Small assembly shops still lay beads of glue and sealant by hand, and their beads vary with the operator. A supplier of dispensing equipment wants a benchtop three-axis dispensing robot to sell beside its own air controller and teach pendant. An operator loads each part by hand, always in the same place, and presses start. The robot draws the taught bead and presents the part for unloading.

The robot stands on an ordinary workbench in a dry, clean room, near glue and solvent. Two people lift it into place. The supplier's technicians repair it there with hand tools. It is a mid-priced product: cost matters, but a bead that wanders costs the user more. About 200 are sold a year.

If power fails or someone hits the emergency stop, the drives must lose power and the tool must not sink into the work.

| Need | Target or limit |
|---|---|
| Dispensing travel | 300 x 300 mm, 100 mm vertical |
| Speed | 300 mm/s across, 250 mm/s vertical |
| Work with its nest | 6 kg, up to 80 mm high |
| Load on the dispensing head | 2 kg |
| Repeatability | 0.1 mm |
| Space, with all that moves or hangs | 600 wide, 950 deep, 600 mm high |
| Mass | 40 kg at most |
| Syringe | 10 ml, 19 mm barrel, luer lock, air at 7 bar |
| Connections | 230 V by IEC C14; 9-pin D-sub for the pendant; 6-pin GX16 for the air controller; USB stick for programs |
| Protection | IP20 |
| Emergency stop | ISO 13850 |

# The design

**What has to move, and how hard**

Speed and payload set the drives. A ramp of 2 m/s² reaches 300 mm/s in 0.3²/(2 × 2) = 22.5 mm, short enough for small beads. I estimate 8.1 kg for a moving table. With 6 kg of work it needs 14.1 × 2 = 28 N, or about 33 N with friction. The head, at about 4 kg plus its 2 kg load, needs 6 × 2 = 12 N sideways, or about 17 N with friction. Lifting a 0.6 kg tool slide with 2 kg takes 2.6 × (9.8 + 2) = 31 N.

**A table that comes out, under a bridge that stays**

A jointed arm beside the work would leave the bench open. With its column 100 mm from the field, the far corner is 427 mm away, and 0.1 mm there is 0.013 degrees for all joints together. That means costly reducers.

A bridge travelling over a fixed table saves depth. Its posts, bridge and loaded head weigh about 13.5 kg, so it saves hardly any moving mass, and with posts 438 mm apart it needs a drive on each side or it racks.

So the bridge stands still, the table runs under it in Y, and the head carries X and Z. The table also brings the part out to the operator. The price is depth: the fixture plate passes the base by 67 mm in front and 132 mm behind.

**One belt drive, used three times**

A ball screw of 10 mm lead would turn at 1,800 rpm for 300 mm/s, where a stepper has little torque left. A 20-tooth pulley of 3 mm pitch moves 60 mm a turn, so 300 rpm is enough. At 6,400 pulses a turn, one pulse is 0.009 mm.

A NEMA 23 motor of 1.2 N m gives 1.2/0.00955 = 126 N at the belt. I use half, 60 N, against the 33 N needed. All three axes share the motor size, 15 mm wide belt, idler and clamp, which keeps the spares few.

The motor shaft is the tight spot. It bears 75 N at 20 mm, or 1.5 N m. The Y belt pulls with two runs of 36 N plus nearly all of the drive force, 105 N in all. On a 9.5 mm motor seat the lever is 19.5 mm and the moment 2.0 N m, which is too much. So the Y motor is sunk into the bed to a 2.5 mm web, with a hubless pulley. The lever falls to 12.5 mm and the moment to 1.3 N m. X and Z pull less and keep the 9.5 mm seat.

A belt does not hold a load by itself, so the Z motor has a spring-applied 1 N m brake. It holds 105 N against a weight of 26 N. A light spring balances the bare tool slide at mid-stroke.

**Rails for loads that hang out**

The needle stands 130 mm ahead of the X beam. If the whole 6 kg hung there, the moment would be 7.7 N m. Across the width of one 15 mm rail that is about 510 N, shared by two blocks rated 4.61 kN each. One rail is therefore enough for X. The Z load, 2.6 kg at 66 mm, puts about 42 N on each of two blocks rated 2.84 kN, so one 12 mm rail is enough there. The table is far wider than its carriage, so it runs on two 12 mm rails 96 mm apart.

The same moment twists the 12.7 mm beam by about 0.5 mrad at its middle, which alone lowers the needle there by about 0.07 mm. This repeats every time, so teaching absorbs it.

**A skeleton inside a sheet casing**

Folded sheet alone would not keep the axes square. One 12.7 mm aluminium bed, faced on both sides, carries the Y rails and both uprights, and their seats are milled in one set-up. Two side frames take the bed's load straight to the feet. The uprights are solid 25.4 x 35 mm bars. The steel tubes round them would be stiffer in sway, but a 1.5 mm wall has no metal for bolts and dowels. So the tubes only cover the bars, and the left one also guides the cables.

At 200 a year neither castings nor press tools pay. Plates are routed or milled from 6061, and all but the side frames are anodised. Casings are laser-cut, folded and, where corners close, welded. The deck, which meets glue and solvent, is brushed stainless steel; the hoods are painted steel. Each carriage reaches out through two slots beside a fixed cover strip, with 1.5 mm of room at each leg.

**The part and the needle, each in its place**

Two adjustable strips and a stop block on the fixture plate locate the work. The plate's top is 90 mm above the deck, on two risers, and the needle's lowest point is 2.5 mm above it. The syringe's luer collar sits in a cone, which centres each new needle. Slots in the holder set the height by about 10 mm either way. Dowels and rail seats locate most joints from the bed out to the tool plate and the fixture.

**Stopping, and the cable to the head**

Supply, drivers and controller stand on a tray under the base. The stop button drops the relay that feeds the drivers. Its second contact blocks the step pulses, closes the brake and shuts the air valve.

The head's cable runs in a 13 mm conduit with a plug at each end, so it is changed without rewiring. It stands out behind as a free loop. I estimate 290 mm of depth for it and a bend radius of at least 85 mm, where the cable asks for 60. Both are to be tested.

**Building it and opening it again**

Each slide is built and run on the bench. Panel parts, side frames and feet go into the shell first, then the Y slide, posts, tray, X slide, bridge covers, Z slide and head covers. Deck, table, fixture and syringe follow. For service the tray comes out downward, for which the machine must be raised on blocks. With hands under 37 kg, these must be a stand that holds all four feet and leaves the tray's way down and out clear. The Y slide is reached by taking off fixture, table, Y cover and deck corners, lifting the deck 80 mm and drawing it forward between the posts.

**Against the brief**

- Travel: met, 300 x 300 x 100 mm, with 2 mm more to each buffer.
- Speed: to be tested. The motors should still give about 85 N at 300 rpm.
- Work of 6 kg: met, 33 N of 60 N. Height 80 mm: met, with 92 mm under the head hood.
- Head load of 2 kg: drive force met, 31 N of 60 N. The Z motor's shaft isn't shown to hold: about 1.4 of 1.5 N m leaves under a tenth for scatter in the belt's tension, which must be worked out and measured.
- Repeatability of 0.1 mm: to be tested.
- Space: width met at 514 of 600 mm with the stop button, height met at 537 of 600 mm, if the air tube is led no higher. Depth is about 840 mm and to be tested, because of the loop.
- Mass: to be weighed. I first estimated 35 kg, but the parts add up to about 37 kg.
- Syringe and connections: met, with a 10 ml luer lock set for 7 bar, its 19 mm barrel in a 19.4 mm bore, a C14 inlet, and 9-pin D-sub, 6-pin GX16 and USB A sockets.
- IP20: met. The slots are at most 10 mm wide. The motor cover is open below, and the 18 mm between the Z plate and the bridge would let in the 12.5 mm test ball, and a finger to the 24 V plugs. A 12.7 mm strip on the Z plate's back leaves 18 − 12.7 = 5.3 mm there, and just under 10 mm at the bridge's bevel.
- Tool stays up without power: missed. The closed brake holds 105 N against 26 N, but the tool may drop a little while it closes, as the spring carries only about 6 N. After a stop or a power failure the Z drive must hold the tool on stored charge until the brake has gripped; how much charge that takes, and how it is kept from the other drives, must be worked out and tested. A broken Z belt would still let the tool fall, so the manual must say when to renew the belt. The interval has to come from the belt's life at this load.
- Emergency stop to ISO 13850: missed. There is one power relay; if it welds, the controller refuses the next start. But that stop leaves the drives live: a second relay in series must cut them, and each must be checked by itself, since one that opens hides one that has welded. The circuit for this, and the relay's place on the tray, must be worked out.
- Cost: not costed; parts and labour must be priced at 200 a year.
- Lifting by two: 18.6 kg each, but the feet leave only 10 mm for fingers, so grips must be added.
- Repair with hand tools: the joints to open are screwed, but the stand is still missing.
- Solvent: the buyer must name those used, and the hoods' paint be tested in them.

Some weak spots stay open. The steppers run without encoders, so a lost step goes unnoticed until the next homing; a check at the home switches after each part must be added. The slots have no bellows, and dripped glue can enter; the buyer must be asked if that calls for them. The needle stops 3 mm short of the left strip, unless the strip is slid inward or the holder moved one hole column over. The fixture plate is 356 mm wide and passes the posts with 26 mm to spare, where ISO 13854 asks for 25 for a finger; at 390 mm it would leave 9. A hand can still be caught there, so a guard or a light curtain must be worked out with the buyer.

**Open points**

The model that follows has none of these changes yet.

- Release waits for the Z drive's stored charge, the Z belt's tension and renewal interval, the second relay, the check at the home switches, the grips and the guarding at the posts.
- The stand must be ready before the first repair.

design.py (build123d, millimetres) builds the pieces and their assembly, and ends with product, the parts list, where each made piece names the folder of its shop programs. Part 1 of 4:

FILE: design.py
import math
from functools import cache
from typing import NamedTuple

from build123d import *


# ---- Stock and fastenings
SHEET = 1.21  # hoods, deck, the short cover and flags
SHELL_SHEET = 1.52  # base shell and tray
COVER_SHEET = 2.28  # the two long covers
BEND_R = 1.6  # inner radius in the painted steel
DECK_R = 2.4  # inner radius in the stainless deck
SEAM = 0.2  # a folded corner closes to this gap, and is TIG welded and ground before the coat; the bead is not drawn
RELIEF = 0.4  # a bend stops this far short of a corner
HOOD_PLAY = 0.4  # a side, between a hood and what is screwed into it: two coats of 0.07, and 0.25 for the fold
PLATE_6, PLATE_8, PLATE_10, PLATE_13, PLATE_16 = 6.35, 7.94, 9.53, 12.7, 15.88  # aluminium plate
PITCH = {3: 0.5, 4: 0.7, 5: 0.8, 6: 1, 8: 1.25}  # metric coarse threads
CLEARANCE = {3: 3.4, 4: 4.5, 5: 5.5, 6: 6.6, 8: 9}  # ISO 273, medium
COUNTERBORE = {3: (6.2, 3.3), 4: (8, 4.3), 5: (9.5, 5.3)}  # for ISO 4762 heads: diameter, depth
CLINCH_HOLE = {3: 4.2, 4: 5.4}  # for self-clinching nuts
GRIP = 0.015  # a side, where a plastic part of a bought unit is pressed into the next
LEAD_IN = 0.5  # chamfer at the mouth of a seat
DOWEL_PRESS, DOWEL_PLAY = 0.03, 0.02  # a pin's hole is so much under where it is pressed, over where it slips
DOWEL_SLOT = 1  # of two dowels, the second lies in a slot
DOWELS = {3: (8, 3), 4: (16, 5), 6: (24, 11.3)}  # ISO 2338: length, and how far it stands out of the piece that it is pressed in
DOWEL_ROOM = 0.5  # under each end

# ---- Base; heights on the shell count from its underside
FOOT_D, FOOT_H = 30, 10  # rubber feet
FOOT_SEAT = 3.4  # from the shell to the foot's screw head
FOOT_Y = 175
SHELL_X, SHELL_Y = 236.5, 238.5  # half width, half depth
SHELL_WALL_H = 106  # front and rear wall
LEDGE_W, LEDGE_END = 12, 135  # the side walls turn in under the deck as far as the posts
FLOOR_Z = FOOT_H + SHELL_SHEET
OPENING, OPENING_R = (186, 212), 4  # in the floor, over the tray: half width, half depth
OPENING_BAYS = [(-OPENING[0], -48, -226), (-34, 34, 226)]  # for the controller and the Y motor: from, to, how far
TRAY_Z = FOOT_H  # the tray lies under the floor and carries all the electrics
UNDER_TRAY = TRAY_Z - SHELL_SHEET
TRAY, TRAY_EARS = (190, 231), (230, 143)  # half sizes; the ears reach out between the feet
TRAY_SCREWS = [(-30, -223), (150, -223), (-120, 223), (120, 223), (-222, -120), (-222, 120), (222, -120), (222, 120)]
TRAY_SLIDE = 14  # it is drawn back so far to free the USB socket, then lowered
DECK_X, DECK_Y, DECK_Z = 238.5, 240.5, 120  # half width, half depth, top; it goes over the coated shell with 1.4 of play
DECK_BAND = 52  # height of the stainless band
DECK_SHIFT = SHELL_Y + SHEET - DECK_Y  # the rear skirt lies on the shell
DECK_WINDOW = (422, 70)  # length, width
DECK_LIFT = 80  # it is lifted so far to pass over the Y carriage, then drawn forward
DECK_SCREW_X, DECK_SCREW_Z = 150, 85  # in the rear skirt
KEY_ACCESS = 9  # in the floor, under each bolt of the uprights
POST_GAP = 0.4  # round each post in the deck
FRAME_X = 206  # the two side frames, behind the front screws
FRONT_SCREW_Z = 50
FRAME_END = 234  # rear end of side frames and bed
FRAME_WINDOWS = [(-155, -10), (10, 138), (188, 220)]
FRAME_RAIL, FRAME_WINDOW_R = 10, 6  # metal above and below the windows, their corners
BED_SCREW_Y, FRAME_SCREW_Y = [-218, 150, 227], [-215, 226]  # from the bed and from the floor
STANDOFF_H = 30  # from the bed to the deck
BED_Z = DECK_Z - SHEET - STANDOFF_H
FRAME_H = BED_Z - PLATE_13 - FLOOR_Z
BED_SPINE = 84  # half width under the slide
BEARER_X, BEARER_L, BEARER_SCREWS = 79.5, 420, [-180, 0, 180]  # two bars carry the deck beside its window
JAW_WINDOW = (-22, 22, -13, 20)  # in the bed: the Y jaw and its belt come out downward
KEY_WINDOW = 24  # in the bed: a key reaches the Y tension screw from below
BED_FRONT_ARM = (-234, -204, 216)  # from, to, half width
BED_REAR_ARM = (140, FRAME_END, 234)
BED_R = 8
DUCT, DUCT_R = (213.5, 229.5, 202, 220.5), 4  # cable way through the bed, behind the left upright
CLIP_AT, CLIP_ARM, CLIP_T = (-150, 199.5), 12, 1.2  # holds the head's cable under the bed: its screw, how far from the cable, its band

# ---- Panels and electrics
USB_X, USB_CUT = -134, (16, 9)  # USB type A socket
USB_LEGS = (13.14, 10.29)  # of its shell: apart, behind the mouth
DSUB_AT, DSUB_SCREWS, DSUB_NOSE = (-92, 17), 25, (16.9, 7.9, 2.4)  # D-sub, IEC 60807-3 shell size E: width, height and corner of the D
DSUB_BODY, DSUB_CUT = (19.3, 10.7, 3), (20.5, 11.4, 3)  # its rear body, and the standard's cut-out
BUTTONS_AT, BUTTON_HOLE = [(136, 42), (179, 42)], 19.2  # start and home
ROCKER_AT, ROCKER_RIM, ROCKER_CUT = (157.5, 20), (34, 16), (30, 12)
STOP_AT, STOP_HOLE = (-120, 29), 22.3  # emergency stop in the right wall
INLET_AT, INLET_CUT, INLET_SCREWS, INLET_FLANGE = (115, 30), (27.5, 32), 40, 3  # IEC 60320 C14, screwed to the rear wall
SOCKET_AT, SOCKET_HOLE = (55, 30), 16.2  # GX16 socket for the air controller
FAN_AT, FAN_SIDE, FAN_SCREWS = (-55, 29), 40, 32
FAN_SLOTS = [(-12, 24), (-6, 34), (0, 36), (6, 34), (12, 24)]  # height and length
AIR_SLOTS_AT, AIR_SLOT, AIR_SLOT_PITCH, AIR_SLOT_COUNT = (60, -160), (4, 60), 9, 14  # in the tray
SUPPLY_AT, SUPPLY_SCREWS = (117, 0), (50, 150)
DRIVERS_AT, DRIVER_SCREWS = [(-120, 159, -90), (-135, -74, 0), (-135, 48, 0)], 112  # X, Y, Z: middle and turn
FILTER_AT, FILTER_SCREWS = (162, 162), 60
RELAY_AT, BYPASS_AT, RELAY_SCREWS = (35, 40), (35, -25), 44  # stop relay, bypass relay
EAR = 3  # thickness of the feet of drivers, filter, relay and terminal blocks
TERMINALS_AT, TERMINAL_SCREWS, TERMINAL_H = [(-45, 105), (-10, 40)], 60, 16  # the head cable's socket, the drivers' supply
SHELL_EARTHS = [(91, 224), (70, 224), (49, 224), (100, -224)]  # a stud for each lead: inlet, tray, bed, deck
TRAY_EARTHS = [(70, 150), (91, 150)]  # from the shell, to the supply
DECK_EARTH, BED_EARTH = (128, 85), (40, 152)  # on their undersides
BOARD_AT, BOARD, BOARD_T = (-124, -185.5), (-60, 70, -50, 50), 1.6  # controller: origin, edges
BOARD_R = 2
BOARD_HOLES = [(-54, -36), (8, -36), (52, -36), (-42, 30), (64, 44)]
BOARD_SPACER = 45  # brings the USB socket up under the band
BOARD_Z = TRAY_Z + BOARD_SPACER
USB_Z = BOARD_Z + BOARD_T + 3.5
BOARD_PLUGS = {  # middle of each header on the controller
    "X switch": (-52, 44), "X driver": (-38.5, 44), "Z driver": (-24, 44), "Y driver": (-9.5, 44),
    "Z switch": (4, 44), "Y switch": (16, 44), "air": (32, 44), "fan": (47, 44),
    "supply": (57, 29), "stop": (64, 12), "buttons": (64, -8), "pendant": (64, -26), "brake": (64, -39),
}

# ---- Posts and bridge
POST_X, POST_Y = 219, 193  # middle of each tube
POST_W, POST_D, POST_WALL, POST_R, POST_L = 30, 60, 1.5, 3, 229  # the tube ends 1.2 under the hood
POST_SCREW_Y, POST_SCREW_Z = 172, 43  # height above the bed
POST_SOCKET_Z, POST_SOCKET_HOLE = 70, 16.27  # the conduit's socket in the left post's back: height above the bed, a 41/64 inch drill
UPRIGHT_W, UPRIGHT_D, UPRIGHT_L = 25.4, 35, 329  # solid bar inside each tube
UPRIGHT_X, UPRIGHT_Y = POST_X + POST_W / 2 - POST_WALL - UPRIGHT_W / 2, 184
UPRIGHT_BOLTS, UPRIGHT_DOWELS = 18, 16  # in its foot: apart along y, along x
BRIDGE_L, BRIDGE_H, BRIDGE_D = 469, 103, 108  # hood; coated, it goes over the beam with 1.4 of play
BRIDGE_FRONT, BRIDGE_Z = 118, 370.5  # its front face and centre line
BEVEL = 8  # on both hoods
BRIDGE_WINDOW, WINDOW_W = 401, 66
TONGUE = 6  # a cover's seat reaches this far past its screws
BRIDGE_NOTCH = (205.5, 47)  # half width between the uprights, depth where it starts
BRIDGE_TOP_SCREW, BRIDGE_LOW_SCREW, BRIDGE_SCREW_Y = 175, 120, 205  # into the back cover
BEAM_SCREWS = [-125, -37, 37, 125]  # the hood's underside to the beam; the inner two also hold the hatch
HATCH_OPENING, HATCH = (28, 13, 34), (44, 10, 50)  # under the X belt's clamp: half length, from and to behind the hood's front
KEY_HOLE = 5  # in each hood, in line with the tension screw
BACK_FLANGE, BACK_LOW_HALF = 29, 200
BEAM_Y = UPRIGHT_Y - UPRIGHT_D / 2 - PLATE_13  # its front face
BEAM_HALF, BEAM_TOP = UPRIGHT_X + UPRIGHT_W / 2, 48
BEAM_BOLT_V, BEAM_DOWEL_V = 34, (5, -22)  # the dowel for the round hole, the dowel for the slot

# ---- Head
HEAD_X, HEAD_Z = -19.5, 409  # its place on the bridge; middle of the Z stroke
HEAD_FRONT, HEAD_BACK = 60, 100
HEAD_W, HEAD_TOP, HEAD_BOTTOM = 99, 128, -106  # hood, from the middle of the stroke
HEAD_WINDOW = 190
CORNER_FOLD, CORNER_TIP = 35, 0.3  # from the top bevel to the triangle at its end; half width of its tip
HEAD_SCREW_U = [91, -69]  # in the hood's sides, far enough from its welded ends to draw them in
Z_PLATE_U = (-103, 119)
CHEEK_L, CHEEK_W, CHEEK_BULGE, CHEEK_R = 141, 74, 8.5, 12
CHEEK_SCREW_U = [-54, -42, 42, 54]
CHEEK_NOTCH = (30, 17)  # for the Z idler's nut and its spanner
HEAD_BOLTS = (83, 28)  # Z plate to cheek plate: across, along
MOTOR_COVER_L, MOTOR_COVER_H, MOTOR_COVER_TOP = 130, 105.5, 530.5
VENT, VENT_PITCH, VENT_COUNT = (80, 3), 9, 8
VENT_AT = (77, 58)  # middle of the slots: behind the hood, below the top
PILLAR_D, PILLARS = 10, [(110, -28), (31, 41)]  # carry the motor cover
PILLAR_L = MOTOR_COVER_L - SHEET
HEAD_SOCKET_AT = (42, 26)  # the conduit's socket in the cover's back
CONDUIT_D, HEAD_CABLE_D = 13, 8  # the grey conduit
HEAD_TERMINAL_AT = (38, -8)
GUARD_U, GUARD_SCREWS, GUARD_SINK = (-1, 15.5), 80, 5.7  # strip under the motor cover, between cheek plate and cover: from and to, its screws apart, their counterbore
SPRING_V, SPRING_W = -41.5, 18  # line of the counterbalance spring
SPRING_POST_U, SPRING_PIN_U = 114, -33  # on the plate, on the carriage
SPRING_WIRE, SPRING_D, SPRING_COILS, SPRING_FREE = 0.9, 11, 74, 86
ANCHOR_D, ANCHOR_SHANK, ANCHOR_SHANK_L, ANCHOR_TIP = 5, 4, 6, 3  # spring post and pin; the shank is knurled
ANCHOR_GROOVE = (3, 1.5)  # diameter, width

# ---- Tool plate and syringe; u runs up from the middle of the Z carriage
TOOL_PLATE_W, TOOL_PLATE_U = 66, (-114, 40)
TOOL_SCREW_U = [34.5, -9.5]
TOOL_GRID, TOOL_GRID_U = 17.7, -72.3  # 5 x 4 holes M4: pitch, middle; one column to the left, the holder brings the needle to the left strip
CORNER_R = 3  # of the tool, table and fixture plates
HOLDER_U, HOLDER_L, HOLDER_W = -129.5, 83.5, 38
HOLDER_TAPER, NOSE_SEAT_W = 21.5, 22
HOLDER_SLOT = (48, 44)  # middle, length
RING_W, RING_H, RING_FRONT, RING_CHAMFER = 36, 12, 14, 9
RING_SCREWS, NOSE_SCREWS = 27, 12
SYRINGE_D, SYRINGE_L, SYRINGE_OUT = 19, 94, 18  # 10 ml barrel; its axis before the holder plate
SYRINGE_PLAY, NOSE_HOLE = 0.4, 8.2
LUER_COLLAR, NOSE_CONE = 11, 30  # the collar of the luer lock (ISO 80369-7) stands in a cone of this half angle
SYRINGE_FLANGE = (26, 20, 2)  # over its ears, across them, thick
CLAW_W, CLAW_T, CLAW_LIP, CLAW_PLAY = 16, 3, 2.5, 0.3  # of the air adapter
SEAL, SEAL_GROOVE, SEAL_DEPTH = (13.5, 1.5), 2, 3  # the adapter's O-ring, its groove's width, its depth in the barrel
AIR_BORE = 2.5  # through nipple and adapter
NEEDLE_L = 23  # a half-inch tip below the luer nose

# ---- Table and fixture
TABLE_Y = 13  # middle of the Y stroke
TABLE = (304, 296)
TABLE_SCREW_U = 30
TABLE_BACK = 27  # the table's middle lies behind the carriage's, so that the needle reaches the front strip
RISER_X, RISER_H, RISER_SCREW_Y = 135, 54, 111
RISER_DOWEL_Y = 90
FIXTURE, FIXTURE_SHIFT = (356, 380), -8.5  # leaves a finger 26 beside each post
FIXTURE_PITCH = (14.5, 23)  # M4 holes, in groups of 8 x 2
FIXTURE_GROUPS = [(23, -72.5, 0), (109, 5.5, 0), (1.5, 114.5, 90)]  # middle and turn
FIXTURE_HOLES = [(-89.5, 62), (-66.5, 62), (81, -110)]  # single M4 holes
FIXTURE_PEG = (-10, 165.25)  # a screw stands in this hole of the rear group
STOP_BLOCK, STOP_BLOCK_AT, STOP_BLOCK_SCREWS = (35, 40), (-78, -5), (23, -11)  # its screws: apart, from its middle
STRIP, STRIP_T, STRIP_PITCH = (291, 23), 4.76, 128.5
STRIP_PLAY, STRIP_SINK = 9, 2.3  # a strip's adjustment; recess for its button heads
STRIPS_AT = [(-4, -168, 0, 0), (-164.5, -10, 90, -4)]  # middle, turn, and where its screws stand in their slots

# ---- The belt slide, built three times: u along it towards the motor, v across, w up from its plate
OVERTRAVEL = 2  # to the buffers
SEAT_DEPTH, SEAT_PLAY = 1, 0.6  # the rail lies against one shoulder of its seat
RAIL_THREAD = 5.5  # below the seat
DRIVE_T = PLATE_10  # thickness of every plate at its idler, and at the X and Z motors
Y_MOTOR_SEAT = 2.5  # the motor of the heavy table is sunk into the bed, close under its belt
MOTOR_SIDE, MOTOR_L, MOTOR_FLANGE, MOTOR_HOLES, MOTOR_PILOT = 56.4, 56, 5, 47.14, 38.1  # NEMA 23
MOTOR_BORE = MOTOR_PILOT + 0.1
MOTOR_LEAD = 47.6  # behind the flange
BRAKE_D, BRAKE_L = 56, 32  # on the back of the Z motor
MOTOR_POCKET, POCKET_R = 60, 5
BELT_PITCH, BELT_W, PULLEY_TEETH = 3, 15, 20  # HTD 3M
PITCH_R = PULLEY_TEETH * BELT_PITCH / (2 * math.pi)
BELT_BACK, BELT_LAND = round(PITCH_R + 0.8, 2), round(PITCH_R - 0.38, 2)  # from the line of the pulleys
BELT_MID = 9.95  # above the plate
BELT_SQUEEZE = 0.2  # a sixth of the belt's back, so that it has no play in the jaw
PULLEY_FACE, PULLEY_FLANGE, PULLEY_HUB = 16.3, 1.2, 7.5
BEARING_D, BEARING_BORE, BEARING_W = 13, 5, 4  # 695
BEARING_LOW, BEARING_SPACER, BEARING_FIT = 3, 4.5, 0.01
AXLE_COLLAR, AXLE_SHOULDER, AXLE_SHANK = (12, 2), 7, (8, 8.5)  # diameter and length
AXLE_FLATS = 6.3  # on the shank: they run in the slot, keep the cross hole in line and take the nut's torque
AXLE_JOURNAL = (4.99, 12.2)
AXLE_THREAD_END, AXLE_RELIEF = 17, (4.6, 2)  # M6
AXLE_NUT = (14.2, 1.1, 6)  # DIN 6923, whose flange bridges the slot: flange, its edge, height
AXLE_SLOT, AXLE_END = 6.5, 1.7  # the slot's width; its round ends lie so much beyond the travel, for the shank's corners
TAKE_UP, SLACK = 3, 6.5  # the idler moves out so far, and in so far; 5.5 lets the belt over a flange
NUT_POCKET = 20
JACK_W, JACK_FACE = 4, 14  # the jack screw lies this deep, its head this far from the idler
JACK_POCKET = (7.2, 3.6, 6.5, 14)  # depth, neck, key way, width at the head
CARRIAGE_TOP, BELT_TUNNEL = 28.5, (12.5, 20)  # tunnel: half width, ceiling
JAW_L, JAW_BACK, JAW_W = 31, -3.5, (3, 25)  # toothed jaw inside the belt; a belt laid flat passes under it
JAW_FACE = BELT_BACK - BELT_SQUEEZE  # the clamp seats here
JAW_LEDGE, JAW_GROOVES, JAW_GROOVE_D, JAW_GROOVE_DEPTH = 18.8, 10, 2.381, 1.2
JAW_SCREWS, JAW_SINK = [(-4, 1), (4, 1)], 1.7
JAW_POCKET = (19, -6, 17.5, 3.5)  # half length, from, to, corner
CLAMP_T, CLAMP_SCREWS, CLAMP_SCREW_W = 3.04, 21, 21.3
FLAG_L, FLAG_W, FLAG_SCREWS, FLAG_SCREW_W = 20, (6, 27), 11, 23
SWITCH_SCREWS, SWITCH_FOOT, SWITCH_LEAD_HOLE = 19, 2.5, 5.5
BUFFER_BORE, BUFFER_H, BUFFER_THREAD = 7, 10, 8.5  # a ring on a steel post
BUFFER_FOOT = (12, 12)  # of the post: diameter, height
BUFFER_TOP = BUFFER_FOOT[1] + BUFFER_H
COVER_SCREW_V = 16.5
X_OVERHANG = (58, 38.5)  # the X legs reach out over the hood to the cheek screws: half length, underside


class Rail(NamedTuple):
    """A miniature profile rail and its block, to the makers' common sizes."""
    size: int
    height: float
    waist: float
    pitch: float
    top: float  # of the block
    gap: float  # under the block
    block: tuple  # length, width, length of the steel
    holes: tuple  # along, across, thread depth
    grip: float  # of the block's screws in the carriage


RAIL_12 = Rail(12, 8, 10, 25, 13, 3, (34.7, 27, 21.7), (15, 20, 3.5), 5)
RAIL_15 = Rail(15, 10, 12.6, 40, 16, 4, (42.1, 32, 26.7), (20, 25, 4), 6.5)
RAIL_SINK = 4.5  # counterbore in both rails


class Slide(NamedTuple):
    name: str
    frame: Location
    travel: float
    pose: float  # of the carriage, from mid-travel
    speed: float
    plate: float
    rail: Rail
    rail_length: float
    rails: list  # u and v of each rail's middle
    block_u: float
    pulley_u: float
    idler_u: float
    belt_v: float
    seat: float  # thickness of the plate at the motor
    lead_turn: float  # the motor is turned so that its leads point to their duct
    length: float  # of the carriage
    side: float  # its half width
    legs: tuple  # inside, outside, top
    buffer_v: list  # the heavy table has two buffers at each end
    buffer_d: float  # a crash at full speed and load presses it in by 1.8 at most; its washer lies 5.5 (Z: 2.5) behind its face
    dowel_u: tuple  # two dowels in one leg locate what the carriage carries
    cover: tuple  # length, width, screws from the middle, thickness
    cover_w: float  # the cover's underside


def facing(at, normal, x=None):
    """A place on a face, with z pointing out of it."""
    return Location(Plane(at, x_dir=x, z_dir=normal))


X_SLIDE = Slide(
    "X", facing((0, BEAM_Y, BRIDGE_Z), (0, -1, 0), (-1, 0, 0)), travel=300, pose=-HEAD_X, speed=300,
    plate=PLATE_13, rail=RAIL_15, rail_length=420, rails=[(0, -9.5)], block_u=22,
    pulley_u=173, idler_u=-190, belt_v=19, seat=DRIVE_T, lead_turn=90, length=90, side=31.5, buffer_v=[-25], buffer_d=20, dowel_u=(-33, 33),
    legs=(25.5, 31.5, BEAM_Y - HEAD_BACK - PLATE_8), cover=(416, 48, 201, COVER_SHEET), cover_w=BEAM_Y - BRIDGE_FRONT)
Y_SLIDE = Slide(
    "Y", facing((0, TABLE_Y, BED_Z), (0, 0, 1), (0, 1, 0)), travel=300, pose=1.5 - TABLE_BACK, speed=300,
    plate=PLATE_13, rail=RAIL_12, rail_length=420, rails=[(0, -48), (0, 48)], block_u=27,
    pulley_u=181.5, idler_u=-181.5, belt_v=0, seat=Y_MOTOR_SEAT, lead_turn=180, length=90, side=68, buffer_v=[-34, 34], buffer_d=20, dowel_u=(-39, 39),
    legs=(26.5, 33.5, 48.5), cover=(440, 50, 215.5, COVER_SHEET), cover_w=STANDOFF_H + SHEET)
Z_SLIDE = Slide(
    "Z", facing((HEAD_X, HEAD_BACK - PLATE_10, HEAD_Z), (0, -1, 0), (0, 0, 1)), travel=100, pose=-27, speed=250,
    plate=PLATE_10, rail=RAIL_12, rail_length=190, rails=[(-2, -9.5)], block_u=20,
    pulley_u=89, idler_u=-73, belt_v=19, seat=DRIVE_T, lead_turn=-90, length=76, side=31.5, buffer_v=[-25], buffer_d=14, dowel_u=(-30, 25),
    legs=(25.5, 31.5, 35.7), cover=(206, 48, 96, SHEET), cover_w=HEAD_BACK - PLATE_10 - HEAD_FRONT)
SLIDES = [X_SLIDE, Y_SLIDE, Z_SLIDE]

UP = (Align.CENTER, Align.CENTER, Align.MIN)
DOWN = (Align.CENTER, Align.CENTER, Align.MAX)
OVER = Rot(180, 0, 0)
SIDES = (-1, 1)


# ---- Patterns that two pieces share

def four(a, b, at=(0, 0)):
    """The corners of a rectangle a x b."""
    return [(at[0] + i * a / 2, at[1] + j * b / 2) for i in SIDES for j in SIDES]


def pair(at, apart):
    """Two points in line with y."""
    return [(at[0], at[1] + k * apart / 2) for k in SIDES]


def rail_stations(rail, length):
    count = int((length - 10) // rail.pitch) + 1
    return [(k - (count - 1) / 2) * rail.pitch for k in range(count)]


def rail_holes(s):
    return [(u + step, v) for u, v in s.rails for step in rail_stations(s.rail, s.rail_length)]


def blocks(s):
    return [(k * s.block_u, v) for _, v in s.rails for k in SIDES]


def block_holes(s):
    return [hole for at in blocks(s) for hole in four(*s.rail.holes[:2], at)]


def block_top(s):
    return s.rail.top - SEAT_DEPTH


def motor_holes(s):
    return four(MOTOR_HOLES, MOTOR_HOLES, (s.pulley_u, s.belt_v))


def jaw_at(s):
    """The jaw sits where it comes equally near to pulley and idler."""
    return (s.pulley_u + s.idler_u) / 2, s.belt_v


def jaw_holes(s):
    return [(jaw_at(s)[0] + u, s.belt_v + v) for u, v in JAW_SCREWS]


def switch_at(s):
    return (s.travel + FLAG_L) / 2, -s.side - SHEET / 2


def switch_holes(s):
    return [(switch_at(s)[0] + k * SWITCH_SCREWS / 2, switch_at(s)[1]) for k in SIDES]


def buffers(s):
    return [(k * ((s.travel + s.length + s.buffer_d) / 2 + OVERTRAVEL), v) for v in s.buffer_v for k in SIDES]


def cover_holes(s):
    return four(2 * s.cover[2], 2 * COVER_SCREW_V)


def leg_holes(s, stations):
    return [(u, k * (s.legs[0] + s.legs[1]) / 2) for u in stations for k in SIDES]


def leg_dowels(s):
    return [(u, -(s.legs[0] + s.legs[1]) / 2) for u in s.dowel_u]


def idler_slot(s):
    """The middle of the idler's travel."""
    return s.idler_u + (SLACK - TAKE_UP) / 2, s.belt_v


def on_table(u, v):
    """A point of the Y carriage as the table has it."""
    return -v, u - TABLE_BACK


def on_bed(x, y):
    """A point of the base as the Y slide has it."""
    return y - TABLE_Y, -x


FEET = four(2 * FRAME_X, 2 * FOOT_Y)
FRAME_SCREWS = [(k * FRAME_X, y) for k in SIDES for y in FRAME_SCREW_Y]
DRIVERS = [Pos(x, y, TRAY_Z) * Rot(0, 0, turn) for x, y, turn in DRIVERS_AT]
EAR_HOLES = [*[tuple((place * Pos(*p)).position)[:2] for place in DRIVERS for p in pair((0, 0), DRIVER_SCREWS)], *pair(FILTER_AT, FILTER_SCREWS), *pair(RELAY_AT, RELAY_SCREWS), *pair(BYPASS_AT, RELAY_SCREWS)]
TERMINAL_HOLES = [p for at in TERMINALS_AT for p in pair(at, TERMINAL_SCREWS)]
BOARD_POSTS = [(BOARD_AT[0] + x, BOARD_AT[1] + y) for x, y in BOARD_HOLES]
BED_SCREWS = [on_bed(k * FRAME_X, y) for k in SIDES for y in BED_SCREW_Y]
BEARER_HOLES = [(u, k * BEARER_X) for k in SIDES for u in BEARER_SCREWS]
UPRIGHT_BOLTS_AT = four(2 * UPRIGHT_X, UPRIGHT_BOLTS, (0, UPRIGHT_Y))
UPRIGHT_HOLES = [on_bed(*p) for p in UPRIGHT_BOLTS_AT]
FOOT_DOWELS = [(k * UPRIGHT_DOWELS / 2, 0) for k in SIDES]
BED_DOWELS = [[on_bed(k * (UPRIGHT_X - x), UPRIGHT_Y) for x, _ in FOOT_DOWELS] for k in SIDES]
DECK_REAR_HALF = POST_X - POST_W / 2 - POST_GAP
DECK_CORNER_W = DECK_X - SHEET - DECK_REAR_HALF - 2 * POST_GAP
DECK_CORNER_X = DECK_REAR_HALF + POST_GAP + DECK_CORNER_W / 2
DECK_SCREWS_X = [k * x for x in (DECK_SCREW_X, DECK_CORNER_X) for k in SIDES]
BEAM_BOLTS = four(2 * UPRIGHT_X, 2 * BEAM_BOLT_V)
BEAM_DOWELS = [(UPRIGHT_X, BEAM_DOWEL_V[0]), (-UPRIGHT_X, BEAM_DOWEL_V[1])]
BEAM_LOW, BEAM_MIDDLE = BRIDGE_H / 2 - SHEET, BEAM_Y + PLATE_13 / 2 - BRIDGE_FRONT
Z_PLATE_HALF = HEAD_W / 2 - SHEET - HOOD_PLAY
Z_PLATE_BOLTS = four(HEAD_BOLTS[1], HEAD_BOLTS[0], (BRIDGE_Z - HEAD_Z, 0))
Z_PLATE_DOWELS = pair((BRIDGE_Z - HEAD_Z, 0), HEAD_BOLTS[0])
GUARD_HOLES = pair((sum(GUARD_U) / 2, 0), GUARD_SCREWS)
CHEEK_HOLES = leg_holes(X_SLIDE, CHEEK_SCREW_U)
TABLE_HOLES = leg_holes(Y_SLIDE, [-TABLE_SCREW_U, TABLE_SCREW_U])
TOOL_HOLES = leg_holes(Z_SLIDE, TOOL_SCREW_U)
HOLDER_SCREWS = four(TOOL_GRID, TOOL_GRID, (TOOL_GRID_U - TOOL_GRID / 2, 0))
RISER_HOLES = four(2 * RISER_X, 2 * RISER_SCREW_Y)
RISER_DOWELS = [pair((k * RISER_X, 0), 2 * RISER_DOWEL_Y) for k in SIDES]
TABLE_DOWELS = [on_table(*p) for p in leg_dowels(Y_SLIDE)]
FIXTURE_DOWELS = [(k * RISER_X, -FIXTURE_SHIFT) for k in SIDES]
STOP_BLOCK_HOLES = [(k * STOP_BLOCK_SCREWS[0] / 2, STOP_BLOCK_SCREWS[1]) for k in SIDES]
STRIP_HOLES = [(k * STRIP_PITCH, 0) for k in (-1, 0, 1)]
STRIP_PLACES = [Pos(x, y) * Rot(0, 0, turn) for x, y, turn, _ in STRIPS_AT]
STRIP_SCREWS = [place * Pos(x, shift) for place, (*_, shift) in zip(STRIP_PLACES, STRIPS_AT) for x, _ in STRIP_HOLES]
SPRING_L = SPRING_POST_U - Z_SLIDE.pose - SPRING_PIN_U - ANCHOR_D


# ---- Features

def rect(x0, x1, y0, y1, r=0, mode=Mode.ADD):
    with Locations(((x0 + x1) / 2, (y0 + y1) / 2)):
        if r:
            RectangleRounded(abs(x1 - x0), abs(y1 - y0), r, mode=mode)
        else:
            Rectangle(abs(x1 - x0), abs(y1 - y0), mode=mode)


def box(x0, x1, y0, y1, z0, z1, mode=Mode.ADD):
    with Locations(((x0 + x1) / 2, (y0 + y1) / 2, (z0 + z1) / 2)):
        Box(abs(x1 - x0), abs(y1 - y0), abs(z1 - z0), mode=mode)


def on(points, z=0, turn=Location()):
    """Places at a height, for holes and for the screws in them."""
    return [Pos(x, y, z) * turn for x, y in points]


def drilled(places, d, depth):
    with Locations(*places):
        Cylinder(d / 2, depth, align=DOWN, mode=Mode.SUBTRACT)


def tapped(places, m, depth):
    """A blind thread at its major diameter; the core hole goes two pitches deeper."""
    drilled(places, m, depth)
    drilled(places, round(m - PITCH[m] + 0.01, 1), depth + 2 * PITCH[m])


def reamed(places, d, depth):
    """A blind pin hole; its pilot goes 1 mm deeper."""
    drilled(places, d, depth)
    drilled(places, round(d) - 0.2, depth + 1)


def dowel_press(places, d, hole=reamed):
    """Blind holes that dowels are pressed into."""
    length, proud = DOWELS[d]
    hole(places, d - DOWEL_PRESS, length - proud + DOWEL_ROOM)


def dowel_depth(d):
    return DOWELS[d][1] + DOWEL_ROOM


def dowel_seats(first, second, d):
    """Blind seats that slip over two dowels: a hole for the first, and for the second a slot that points at it."""
    reamed([first], d + DOWEL_PLAY, dowel_depth(d))
    with BuildSketch(Plane(second.position, first.position - second.position, Plane(second).z_dir)) as slot:
        SlotCenterToCenter(DOWEL_SLOT, d + DOWEL_PLAY)
    extrude(slot.sketch, -dowel_depth(d), mode=Mode.SUBTRACT)


def d_shape(width, height, corner, grown=0):
    """The D of a D-sub shell, grown or shrunk."""
    with BuildSketch() as shape:
        Trapezoid(width + 2 * grown, height + 2 * grown, 80, rotation=180)
        fillet(shape.vertices(), corner + grown)
    return shape.sketch


def counterbored(places, m, depth, sink=None):
    drilled(places, CLEARANCE[m], depth)
    drilled(places, COUNTERBORE[m][0], sink or COUNTERBORE[m][1])


def lead_in(place, d):
    """The chamfer at a bore's mouth."""
    with Locations(place):
        Cone(d / 2 - 0.5, d / 2 + LEAD_IN, LEAD_IN + 0.5, align=DOWN, mode=Mode.SUBTRACT)


def turned(*profile):
    """A body about z from its radii and heights."""
    with BuildSketch(Plane.XZ) as section:
        Polygon(*profile, align=None)
    revolve(section.sketch.faces(), Axis.Z)


def setback(angle, t=SHEET, r=BEND_R):
    """From a folded corner's outer edge back to where its bend begins."""
    return (r + t) * math.tan(math.radians(angle / 2))


def edge(turn, distance):
    """An edge of a sheet's base face: x along it, y outward."""
    return Rot(0, 0, turn) * Pos(0, distance)


def flange(start, angle, rows, t=SHEET, r=BEND_R):
    """Folds a flange up from an edge. Each row is (from, to, reach); the first spans the bend. Gives the far edge."""
    pivot = Pos(0, 0, r + t)
    with BuildSketch(start * Rot(90, 0, 0)) as section:
        rect(rows[0][0], rows[0][1], 0, t)
    revolve(section.sketch.faces(), Axis((start * pivot).position, Plane(start).x_dir), angle)
    face = start * pivot * Rot(angle, 0, 0) * pivot.inverse()
    corners = [(b, y) for _, b, y in rows] + [(a, y) for a, _, y in reversed(rows)]
    with BuildSketch(face) as outline:
        Polygon(*dict.fromkeys(corners), align=None)
    extrude(outline.sketch, t)
    return face * Pos(0, rows[-1][2])


def even(*rows):
    """Rows of a symmetric flange, from half widths and reaches."""
    return [(-half, half, reach) for half, reach in rows]


# ---- Base

def make_base_shell():
    """Four walls folded up from an open floor; the origin is the middle of its underside."""
    t, back = SHELL_SHEET, setback(90, SHELL_SHEET)
    x, y, inside = SHELL_X - back, SHELL_Y - back, SHELL_Y - t - SEAM
    with BuildPart() as shell:
        with BuildSketch():
            Rectangle(2 * x, 2 * y)
            for holes, d in ((FEET, CLEARANCE[5]), (FRAME_SCREWS, CLEARANCE[4]), (TRAY_SCREWS, CLINCH_HOLE[4]), (SHELL_EARTHS, 4), (UPRIGHT_BOLTS_AT, KEY_ACCESS)):
                with Locations(*holes):
                    Circle(d / 2, mode=Mode.SUBTRACT)
        extrude(amount=t)
        with BuildSketch() as opening:
            Rectangle(2 * OPENING[0], 2 * OPENING[1])
            for start, end, far in OPENING_BAYS:
                rect(start, end, 0, far)
            fillet(opening.vertices(), OPENING_R)
        extrude(amount=t, mode=Mode.SUBTRACT)
        for turn in (0, 180):
            flange(edge(turn, y), 90, even((x - RELIEF, 0), (SHELL_X, 0), (SHELL_X, SHELL_WALL_H - back)), t)
        for turn, ledge in ((90, (-y, LEDGE_END)), (-90, (-LEDGE_END, y))):
            top = flange(edge(turn, x), 90, even((y - RELIEF, 0), (inside, 0), (inside, DECK_Z - SHEET - FOOT_H - 2 * back)), t)
            flange(top, 90, [(*ledge, 0), (*ledge, LEDGE_W - back)], t)
        with BuildSketch(Plane.XZ.offset(SHELL_Y)):  # front panel
            with Locations((USB_X, USB_Z - FOOT_H)):
                Rectangle(*USB_CUT)
            with Locations(DSUB_AT):
                add(d_shape(*DSUB_CUT))
                with GridLocations(DSUB_SCREWS, 0, 2, 1):
                    Circle(1.6)
            with Locations(*BUTTONS_AT):
                Circle(BUTTON_HOLE / 2)
            with Locations(ROCKER_AT):
                Rectangle(*ROCKER_CUT)
            with Locations(*[(k * FRAME_X, FRONT_SCREW_Z) for k in SIDES]):
                Circle(CLEARANCE[4] / 2)
        extrude(amount=-t, mode=Mode.SUBTRACT)
        with BuildSketch(Plane.XZ.offset(-SHELL_Y)):  # rear panel
            with Locations(INLET_AT):
                RectangleRounded(*INLET_CUT, 2)
                with GridLocations(INLET_SCREWS, 0, 2, 1):
                    Circle(CLEARANCE[3] / 2)
            with Locations(SOCKET_AT):
                Circle(SOCKET_HOLE / 2)
            with Locations(*four(FAN_SCREWS, FAN_SCREWS, FAN_AT)):
                Circle(CLEARANCE[3] / 2)
            for height, length in FAN_SLOTS:
                with Locations((FAN_AT[0], FAN_AT[1] + height)):
                    SlotOverall(length, AIR_SLOT[0])
            with Locations(*[(x, DECK_SCREW_Z) for x in DECK_SCREWS_X]):
                Circle(CLINCH_HOLE[4] / 2)
        extrude(amount=t, mode=Mode.SUBTRACT)
        drilled([facing((SHELL_X, *STOP_AT), (1, 0, 0))], STOP_HOLE, t)
    return shell.part


def make_tray():
    """Comes away downward with the supply, drivers and controller on it"""
    with BuildPart() as tray:
        with BuildSketch() as outline:
            for x, y in (TRAY, TRAY_EARS):
                Rectangle(2 * x, 2 * y)
            fillet(outline.vertices(), OPENING_R)
            for holes, d in ((TRAY_SCREWS + four(*SUPPLY_SCREWS, SUPPLY_AT), CLEARANCE[4]), (BOARD_POSTS, CLEARANCE[3]),
                             (EAR_HOLES, CLINCH_HOLE[4]), (TERMINAL_HOLES, CLINCH_HOLE[3]), (TRAY_EARTHS, 4)):
                with Locations(*holes):
                    Circle(d / 2, mode=Mode.SUBTRACT)
            with Locations(AIR_SLOTS_AT), GridLocations(AIR_SLOT_PITCH, 0, AIR_SLOT_COUNT, 1):
                SlotOverall(AIR_SLOT[1], AIR_SLOT[0], rotation=90, mode=Mode.SUBTRACT)
        extrude(amount=SHELL_SHEET)
    return tray.part


def make_deck():
    """A stainless lid with four skirts, drawn face down. It lifts off and comes out between the posts, which opens the Y slide and the electrics from above."""
    back = setback(90, r=DECK_R)
    x, y, inside = DECK_X - back, DECK_Y - back, DECK_Y - SHEET - SEAM
    with BuildPart() as deck:
        with BuildSketch():
            Rectangle(2 * x, 2 * y)
            with Locations((0, TABLE_Y - DECK_SHIFT)):
                RectangleRounded(DECK_WINDOW[1], DECK_WINDOW[0], 1, mode=Mode.SUBTRACT)
                with Locations(*[(v, u) for u, v in cover_holes(Y_SLIDE)]):
                    Circle(CLEARANCE[3] / 2, mode=Mode.SUBTRACT)
        extrude(amount=SHEET)
        for turn in (0, 180):
            flange(edge(turn, y), 90, even((x - RELIEF, 0), (DECK_X, 0), (DECK_X, DECK_BAND - back)), r=DECK_R)
            flange(edge(turn + 90, x), 90, even((y - RELIEF, 0), (inside, 0), (inside, DECK_BAND - back)), r=DECK_R)
        for k in SIDES:  # the posts' notches run through the side bends and are open to the rear
            box(k * DECK_REAR_HALF, k * DECK_X, POST_Y - POST_D / 2 - POST_GAP - DECK_SHIFT, DECK_Y, 0, back, Mode.SUBTRACT)
            box(k * DECK_REAR_HALF, k * DECK_X, inside, DECK_Y, 0, DECK_BAND, Mode.SUBTRACT)
        drilled([facing((k * DECK_SCREW_X, DECK_Y, DECK_Z - FOOT_H - DECK_SCREW_Z), (0, 1, 0)) for k in SIDES], CLEARANCE[4], SHEET)
    return deck.part


def make_deck_corner():
    """Closes the deck's notch behind a post. Drawn on its back, about its screw"""
    back, half, above = setback(90, r=DECK_R), DECK_CORNER_W / 2, DECK_Z - FOOT_H - DECK_SCREW_Z
    with BuildPart() as corner:
        box(-half, half, above - DECK_BAND, above - back, 0, SHEET)
        flange(edge(0, above - back), 90, even((half, 0), (half, SHELL_Y + SHEET - POST_Y - POST_D / 2 - POST_GAP - back)), r=DECK_R)
        drilled([OVER], CLEARANCE[4], SHEET)
    return corner.part


def make_side_frame():
    """Carries the bed straight down to the feet. Drawn flat: x runs to the rear, y up."""
    front = SHELL_SHEET - SHELL_Y
    with BuildPart() as frame:
        with BuildSketch() as outline:
            rect(front, FRAME_END, 0, FRAME_H)
            chamfer(outline.vertices().group_by(Axis.Y)[0], 3)  # clears the shell's bends
            for start, end in FRAME_WINDOWS:
                rect(start, end, FRAME_RAIL, FRAME_H - FRAME_RAIL, FRAME_WINDOW_R, Mode.SUBTRACT)
        extrude(amount=PLATE_13 / 2, both=True)
        tapped([facing((k * FOOT_Y, 0, 0), (0, -1, 0)) for k in SIDES], 5, 13)
        tapped([facing((y, 0, 0), (0, -1, 0)) for y in FRAME_SCREW_Y], 4, 10)
        tapped([facing((y, FRAME_H, 0), (0, 1, 0)) for y in BED_SCREW_Y], 5, 11)
        tapped([facing((front, FRONT_SCREW_Z - SHELL_SHEET, 0), (-1, 0, 0))], 4, 10)
    return frame.part


def slide_seats(s, ends):
    """Cuts what every slide's plate has: rail seats, motor seat, the idler's slot and jack screw pocket, and holes."""
    for _, v in s.rails:
        box(*ends, v - s.rail.size / 2, v + s.rail.size / 2 + SEAT_PLAY, -SEAT_DEPTH, 0, Mode.SUBTRACT)
    tapped(on(rail_holes(s), -SEAT_DEPTH), 3, RAIL_THREAD)
    drilled(on([(s.pulley_u, s.belt_v)]), MOTOR_BORE, s.plate)
    lead_in(Pos(s.pulley_u, s.belt_v, -s.seat) * OVER, MOTOR_BORE)
    drilled(on(motor_holes(s)), CLINCH_HOLE[4] if s is Y_SLIDE else 4, s.plate)
    tapped(on(buffers(s)), 4, BUFFER_THREAD if s.plate > DRIVE_T else s.plate)
    tapped(on(switch_holes(s)), 3, RAIL_THREAD)
    drilled(on([switch_at(s)]), SWITCH_LEAD_HOLE, s.plate)
    with BuildSketch() as slot:
        with Locations(idler_slot(s)):
            SlotCenterToCenter(TAKE_UP + SLACK + 2 * AXLE_END, AXLE_SLOT)
    extrude(slot.sketch, -s.plate, mode=Mode.SUBTRACT)
    depth, neck, way, head = JACK_POCKET
    face = s.idler_u - JACK_FACE
    with BuildSketch() as pocket:
        with Locations((0, s.belt_v)):
            rect(face, s.idler_u, -neck / 2, neck / 2)
            rect(face - way, face, -head / 2, head / 2, 2)
            rect(ends[0], face, -way / 2, way / 2)
    extrude(pocket.sketch, -depth, mode=Mode.SUBTRACT)
    if s.plate > DRIVE_T:
        with BuildSketch(Plane.XY.offset(-s.plate)) as motor_seat:
            with Locations((s.pulley_u, s.belt_v)):
                RectangleRounded(MOTOR_POCKET, MOTOR_POCKET, POCKET_R)
        extrude(motor_seat.sketch, s.plate - s.seat, mode=Mode.SUBTRACT)
        with BuildSketch(Plane.XY.offset(-s.plate)) as nut_recess:
            with Locations(idler_slot(s)):
                SlotCenterToCenter(TAKE_UP + SLACK, NUT_POCKET)
        extrude(nut_recess.sketch, s.plate - DRIVE_T, mode=Mode.SUBTRACT)


KEY_U = Y_SLIDE.idler_u - JACK_FACE - 5
BED_WINDOWS = [JAW_WINDOW, (DUCT[2] - TABLE_Y, DUCT[3] - TABLE_Y, *DUCT[:2]), (KEY_U - KEY_WINDOW, KEY_U, -KEY_WINDOW / 2, KEY_WINDOW / 2)]


def make_bed():
    """One plate, faced on both sides, carries both Y rails and both uprights; rail seats and dowel seats are cut in one set-up, so that the axes are square."""
    ends = (BED_FRONT_ARM[0] - TABLE_Y, BED_REAR_ARM[1] - TABLE_Y)
    with BuildPart() as bed:
        with BuildSketch() as outline:
            rect(*ends, -BED_SPINE, BED_SPINE)
            for start, end, half in (BED_FRONT_ARM, BED_REAR_ARM):
                rect(start - TABLE_Y, end - TABLE_Y, -half, half)
            fillet(outline.vertices(), BED_R)
            for window in BED_WINDOWS:
                rect(*window, DUCT_R, Mode.SUBTRACT)
        extrude(amount=-PLATE_13)
        slide_seats(Y_SLIDE, ends)
        tapped(on(cover_holes(Y_SLIDE)), 3, 7)
        counterbored(on(BED_SCREWS), 5, PLATE_13)
        drilled(on(UPRIGHT_HOLES), CLEARANCE[8], PLATE_13)
        for seats in BED_DOWELS:
            dowel_seats(*on(seats), 4)
        drilled(on(BEARER_HOLES), CLEARANCE[3], PLATE_13)
        tapped(on([on_bed(*BED_EARTH), on_bed(*CLIP_AT)], -PLATE_13, OVER), 4, 7.5)
    return bed.part


def make_deck_bearer():
    with BuildPart() as bearer:
        Box(BEARER_L, PLATE_6, STANDOFF_H, align=UP)
        tapped(on([(u, 0) for u in BEARER_SCREWS], 0, OVER), 3, 9)
    return bearer.part


def make_controller_board():
    with BuildPart() as board:
        with BuildSketch():
            rect(*BOARD, BOARD_R)
            with Locations(*BOARD_HOLES):
                Circle(1.6, mode=Mode.SUBTRACT)
            with Locations((USB_X - BOARD_AT[0], USB_LEGS[1] - SHELL_Y - BOARD_AT[1])), GridLocations(USB_LEGS[0], 0, 2, 1):
                Circle(1.15, mode=Mode.SUBTRACT)
        extrude(amount=BOARD_T)
    return board.part


# ---- Posts and bridge

UPRIGHT_SEATS = [(0, -UPRIGHT_D / 2, BRIDGE_Z - BED_Z - v) for v in BEAM_DOWEL_V]


def make_upright():
    """The beam's dowels take the round hole in the left upright and the slot in the right one."""
    beam, (hole, slot) = BRIDGE_Z - BED_Z, [facing(at, (0, -1, 0), (1, 0, 0)) for at in UPRIGHT_SEATS]
    with BuildPart() as upright:
        Box(UPRIGHT_W, UPRIGHT_D, UPRIGHT_L, align=UP)
        tapped(on(pair((0, 0), UPRIGHT_BOLTS), 0, OVER), 8, 20)
        dowel_press(on(FOOT_DOWELS, 0, OVER), 4, drilled)
        tapped([facing((0, -UPRIGHT_D / 2, beam + k * BEAM_BOLT_V), (0, -1, 0)) for k in SIDES], 6, 15)
        reamed([hole], 6 + DOWEL_PLAY, dowel_depth(6))
        with BuildSketch(slot):
            SlotCenterToCenter(DOWEL_SLOT, 6 + DOWEL_PLAY)
        extrude(amount=-dowel_depth(6), mode=Mode.SUBTRACT)
        tapped([facing((k * UPRIGHT_W / 2, POST_SCREW_Y - UPRIGHT_Y, POST_SCREW_Z), (k, 0, 0)) for k in SIDES], 4, 8)
    return upright.part


def post_tube(side):
    with BuildPart() as tube:
        with BuildSketch():
            RectangleRounded(POST_W, POST_D, POST_R)
            RectangleRounded(POST_W - 2 * POST_WALL, POST_D - 2 * POST_WALL, POST_R - POST_WALL, mode=Mode.SUBTRACT)
        extrude(amount=POST_L)
        drilled([facing((side * POST_W / 2, POST_SCREW_Y - POST_Y, POST_SCREW_Z), (side, 0, 0))], CLEARANCE[4], POST_WALL)
    return tube.part


def make_left_post():
    with BuildPart() as post:
        add(post_tube(-1))
        drilled([facing((0, POST_D / 2, POST_SOCKET_Z), (0, 1, 0))], POST_SOCKET_HOLE, POST_WALL)
    return post.part


def make_right_post():
    return post_tube(1)


def make_x_beam():
    with BuildPart() as beam:
        box(-BEAM_HALF, BEAM_HALF, -BEAM_TOP, BEAM_LOW, -PLATE_13, 0)
        slide_seats(X_SLIDE, (-BEAM_HALF, BEAM_HALF))
        drilled(on(BEAM_BOLTS), CLEARANCE[6], PLATE_13)
        drilled(on(BEAM_DOWELS), 6 - DOWEL_PRESS, PLATE_13)  # the dowels are pressed in flush, on the bench
        tapped([facing((u, BEAM_LOW, -PLATE_13 / 2), (0, 1, 0)) for u in BEAM_SCREWS], 4, 8)
    return beam.part


def slide_window(s, length):
    """The opening in a hood, with a tongue at each end that carries the cover."""
    with BuildSketch() as window:
        Rectangle(length, WINDOW_W)
        for k in SIDES:
            rect(k * (s.cover[2] - TONGUE), k * length / 2, -s.cover[1] / 2, s.cover[1] / 2, mode=Mode.SUBTRACT)
        fillet(window.vertices(), 1)
        with Locations(*cover_holes(s)):
            Circle(CLINCH_HOLE[4] / 2)
    extrude(window.sketch, SHEET, mode=Mode.SUBTRACT)

def make_bridge_hood():
    """Drawn face down: y is up the bridge, z to its rear."""
    square, half = setback(90), setback(45)
    x, y, inside = BRIDGE_L / 2 - square, BRIDGE_H / 2 - BEVEL - half, BRIDGE_L / 2 - SHEET - SEAM
    slope, depth, notch = BEVEL * math.sqrt(2) - 2 * half, BRIDGE_D - BEVEL - half, BRIDGE_NOTCH[1] - BEVEL - half
    with BuildPart() as hood:
        Box(2 * x, 2 * y, SHEET, align=UP)
        for turn, rows in ((0, [(inside, depth)]), (180, [(inside, notch), (BRIDGE_NOTCH[0], notch), (BRIDGE_NOTCH[0], depth)])):
            bevel = flange(edge(turn, y), 45, even((x - RELIEF, 0), (inside, 0), (inside, slope)))
            flange(bevel, 45, even((inside, 0), *rows))
            flange(edge(turn + 90, x), 90, even((y - RELIEF, 0), (BRIDGE_H / 2 - BEVEL + square, 0), (BRIDGE_H / 2, BEVEL - square), (BRIDGE_H / 2, BRIDGE_D - square)))
        slide_window(X_SLIDE, BRIDGE_WINDOW)
        for way, along in ((1, BRIDGE_TOP_SCREW), (-1, BRIDGE_LOW_SCREW)):
            drilled([facing((k * along, way * BRIDGE_H / 2, BRIDGE_SCREW_Y - BRIDGE_FRONT), (0, way, 0)) for k in SIDES], CLEARANCE[3], SHEET)
        drilled([facing((u, -BRIDGE_H / 2, BEAM_MIDDLE), (0, -1, 0)) for u in BEAM_SCREWS], CLEARANCE[4], SHEET)
        drilled([facing((-BRIDGE_L / 2, -X_SLIDE.belt_v, X_SLIDE.cover_w + JACK_W), (-1, 0, 0))], KEY_HOLE, SHEET)
        with BuildSketch(Plane.XZ.offset(BRIDGE_H / 2)):
            rect(-HATCH_OPENING[0], *HATCH_OPENING, CORNER_R)
        extrude(amount=-SHEET, mode=Mode.SUBTRACT)
    return hood.part


def make_bridge_hatch():
    """Closes the opening through which the X belt is clamped"""
    with BuildPart() as hatch:
        with BuildSketch():
            rect(-HATCH[0], *HATCH, CORNER_R)
            with Locations(*[(u, BEAM_MIDDLE) for u in BEAM_SCREWS[1:3]]):
                Circle(CLEARANCE[4] / 2, mode=Mode.SUBTRACT)
        extrude(amount=SHEET)
    return hatch.part


def make_bridge_back():
    """A channel that closes the hood from behind"""
    square, nuts, high = setback(90), BRIDGE_FRONT + BRIDGE_D - BRIDGE_SCREW_Y, BEAM_LOW - HOOD_PLAY
    with BuildPart() as back:
        Box(2 * BEAM_HALF, 2 * (high - square), SHEET, align=UP)
        for turn, way, half, along in ((0, 1, BEAM_HALF, BRIDGE_TOP_SCREW), (180, -1, BACK_LOW_HALF, BRIDGE_LOW_SCREW)):
            flange(edge(turn, high - square), 90, even((half, 0), (half, BACK_FLANGE - square)))
            drilled([facing((k * along, way * high, nuts), (0, way, 0)) for k in SIDES], CLINCH_HOLE[3], SHEET)
    return back.part


def slide_cover(s):
    with BuildPart() as cover:
        with BuildSketch():
            RectangleRounded(*s.cover[:2], 1)
            with Locations(*cover_holes(s)):
                Circle(CLEARANCE[3 if s is Y_SLIDE else 4] / 2, mode=Mode.SUBTRACT)
        extrude(amount=s.cover[3])
    return cover.part


def make_x_cover():
    return slide_cover(X_SLIDE)


def make_y_cover():
    return slide_cover(Y_SLIDE)


def make_z_cover():
    return slide_cover(Z_SLIDE)


# ---- Carriages and belt drives

def carriage(s):
    """A U whose legs pass on both sides of the cover; the belt runs in a tunnel under it."""
    half, (tunnel, ceiling), (pocket, near, far, corner) = s.length / 2, BELT_TUNNEL, JAW_POCKET
    open_side = s.belt_v + tunnel >= s.side
    with BuildPart() as body:
        with BuildSketch(Plane.YZ):
            rect(-s.side, s.side, block_top(s), CARRIAGE_TOP)
            for k in SIDES:
                rect(k * s.legs[0], k * s.legs[1], CARRIAGE_TOP, s.legs[2])
            rect(s.belt_v - tunnel, s.belt_v + tunnel, 0, ceiling, mode=Mode.SUBTRACT)
        extrude(amount=half, both=True)
        with BuildSketch():
            with Locations(jaw_at(s)):
                rect(-pocket, pocket, near, far + (corner if open_side else 0), corner)
        extrude(amount=JAW_W[1], mode=Mode.SUBTRACT)
        counterbored(on(block_holes(s), CARRIAGE_TOP), 3, CARRIAGE_TOP, CARRIAGE_TOP - block_top(s) - s.rail.grip)
        counterbored(on(jaw_holes(s), CARRIAGE_TOP), 3, CARRIAGE_TOP, JAW_SINK)
        tapped([facing((k * FLAG_SCREWS / 2, -s.side, FLAG_SCREW_W), (0, -1, 0)) for k in SIDES], 3, 6)
    return body.part


def make_x_carriage():
    inner, outer, top = X_SLIDE.legs
    with BuildPart() as body:
        add(carriage(X_SLIDE))
        for k in SIDES:
            box(-X_OVERHANG[0], X_OVERHANG[0], k * inner, k * outer, X_OVERHANG[1], top)
        tapped(on(CHEEK_HOLES, top), 3, top - X_OVERHANG[1])
        dowel_press(on(leg_dowels(X_SLIDE), top), 3)
    return body.part


def make_y_carriage():
    with BuildPart() as body:
        add(carriage(Y_SLIDE))
        tapped(on(TABLE_HOLES, Y_SLIDE.legs[2]), 4, 9)
        dowel_press(on(leg_dowels(Y_SLIDE), Y_SLIDE.legs[2]), 3)
    return body.part


def make_z_carriage():
    with BuildPart() as body:
        add(carriage(Z_SLIDE))
        tapped(on(TOOL_HOLES, Z_SLIDE.legs[2]), 3, 6)
        dowel_press(on(leg_dowels(Z_SLIDE), Z_SLIDE.legs[2]), 3)
        reamed([facing((SPRING_PIN_U, -Z_SLIDE.side, SPRING_W), (0, -1, 0))], 4 - DOWEL_PRESS, ANCHOR_SHANK_L + 0.5)
    return body.part


JAW_GROOVE_U = [(k - (JAW_GROOVES - 1) / 2) * BELT_PITCH for k in range(JAW_GROOVES)]
JAW_GROOVE_END = BELT_MID + BELT_W / 2


def make_belt_jaw():
    """Its grooves take ten teeth of the belt; the origin lies on the line of the pulleys, at the plate's face."""
    r = JAW_GROOVE_D / 2
    with BuildPart() as jaw:
        with BuildSketch(Plane.YZ):
            rect(JAW_BACK, BELT_LAND, *JAW_W)
            rect(JAW_BACK, JAW_FACE, JAW_LEDGE, JAW_W[1])
        extrude(amount=JAW_L / 2, both=True)
        with Locations(*[(u, BELT_LAND - JAW_GROOVE_DEPTH + r, JAW_GROOVE_END) for u in JAW_GROOVE_U]):
            Cylinder(r, JAW_GROOVE_END, align=DOWN, mode=Mode.SUBTRACT)
            Sphere(r, mode=Mode.SUBTRACT)
        tapped(on(JAW_SCREWS, JAW_W[1]), 3, 9.5)
        tapped([facing((k * CLAMP_SCREWS / 2, JAW_FACE, CLAMP_SCREW_W), (0, 1, 0)) for k in SIDES], 3, 6.5)
    return jaw.part


def make_belt_clamp():
    """Squeezes the belt into the jaw; the origin lies between its screws."""
    with BuildPart() as clamp:
        with BuildSketch():
            rect(-JAW_L / 2, JAW_L / 2, CLAMP_SCREW_W - JAW_W[1] + 0.1, CLAMP_SCREW_W - JAW_W[0], 1.5)
            with GridLocations(CLAMP_SCREWS, 0, 2, 1):
                Circle(CLEARANCE[3] / 2, mode=Mode.SUBTRACT)
        extrude(amount=CLAMP_T)
    return clamp.part


def make_home_flag():
    with BuildPart() as flag:
        with BuildSketch():
            rect(-FLAG_L / 2, FLAG_L / 2, FLAG_W[0] - FLAG_SCREW_W, FLAG_W[1] - FLAG_SCREW_W, 1)
            with GridLocations(FLAG_SCREWS, 0, 2, 1):
                Circle(CLEARANCE[3] / 2, mode=Mode.SUBTRACT)
        extrude(amount=SHEET)
    return flag.part


def buffer_post_profile():
    (foot, foot_h), neck = BUFFER_FOOT, BUFFER_BORE / 2
    return [(neck - 0.3, BUFFER_TOP), (neck, BUFFER_TOP - 0.3), (neck, foot_h), (foot / 2, foot_h)]


def make_buffer_post():
    """Its wide foot takes a crash at full speed: 640 N on the ring pull 1.8 kN in the screw."""
    with BuildPart() as post:
        turned((0, 0), (0, BUFFER_TOP), *buffer_post_profile(), (BUFFER_FOOT[0] / 2, 0))
        Hole(CLEARANCE[4] / 2)
    return post.part


AXLE_TOP = BEARING_LOW + AXLE_JOURNAL[1]
AXLE_THREAD_DEPTH = 7


def axle_profile():
    """Below the collar: thread, relief and shank. Above it: shoulder and journal."""
    (collar, collar_h), (shank, shank_l), (relief, relief_l), journal = AXLE_COLLAR, AXLE_SHANK, AXLE_RELIEF, AXLE_JOURNAL[0] / 2
    return ([(relief / 2, -AXLE_THREAD_END), (3, 3 - relief / 2 - AXLE_THREAD_END), (3, -shank_l - relief_l), (relief / 2, -shank_l - relief_l),
             (relief / 2, -shank_l), (shank / 2 - 0.4, -shank_l), (shank / 2, 0.4 - shank_l), (shank / 2, 0), (collar / 2, 0)],
            [(collar / 2, collar_h), (AXLE_SHOULDER / 2, collar_h), (AXLE_SHOULDER / 2, BEARING_LOW), (journal, BEARING_LOW),
             (journal, AXLE_TOP - 0.3), (journal - 0.3, AXLE_TOP)])


def make_idler_axle():
    """Stands on its collar; the jack screw draws its shank along the slot and the nut locks it."""
    (lower, upper), shank = axle_profile(), AXLE_SHANK[0]
    with BuildPart() as axle:
        turned((0, -AXLE_THREAD_END), *lower, *upper, (0, AXLE_TOP))
        for k in SIDES:
            box(-shank, shank, k * AXLE_FLATS / 2, k * shank, -AXLE_THREAD_END, 0, Mode.SUBTRACT)
        tapped(on([(0, 0)], AXLE_TOP), 3, AXLE_THREAD_DEPTH)
        drilled([facing((-shank / 2, 0, -JACK_W), (-1, 0, 0))], 3, shank)
    return axle.part


# ---- Head

def make_cheek_plate():
    """Joins the X carriage to the Z plate; its round ends show on both sides of the head."""
    half, corner = CHEEK_W / 2, CHEEK_L / 2 - CHEEK_BULGE
    with BuildPart() as cheek:
        with BuildSketch() as outline:
            with BuildLine():
                for k in SIDES:
                    ThreePointArc((k * corner, -half), (k * CHEEK_L / 2, 0), (k * corner, half))
                    Line((-corner, k * half), (corner, k * half))
            make_face()
            fillet(outline.vertices(), CHEEK_R)
            with Locations((Z_SLIDE.belt_v, half)):
                RectangleRounded(CHEEK_NOTCH[0], 2 * CHEEK_NOTCH[1], 6, mode=Mode.SUBTRACT)
        extrude(amount=PLATE_8)
        counterbored(on(CHEEK_HOLES, PLATE_8), 3, PLATE_8)
        dowel_seats(*on(leg_dowels(X_SLIDE), 0, OVER), 3)
        drilled(on(four(*HEAD_BOLTS), PLATE_8), 4, PLATE_8)
        drilled(on([(k * HEAD_BOLTS[0] / 2, 0) for k in SIDES], PLATE_8), 4 - DOWEL_PRESS, PLATE_8)
    return cheek.part
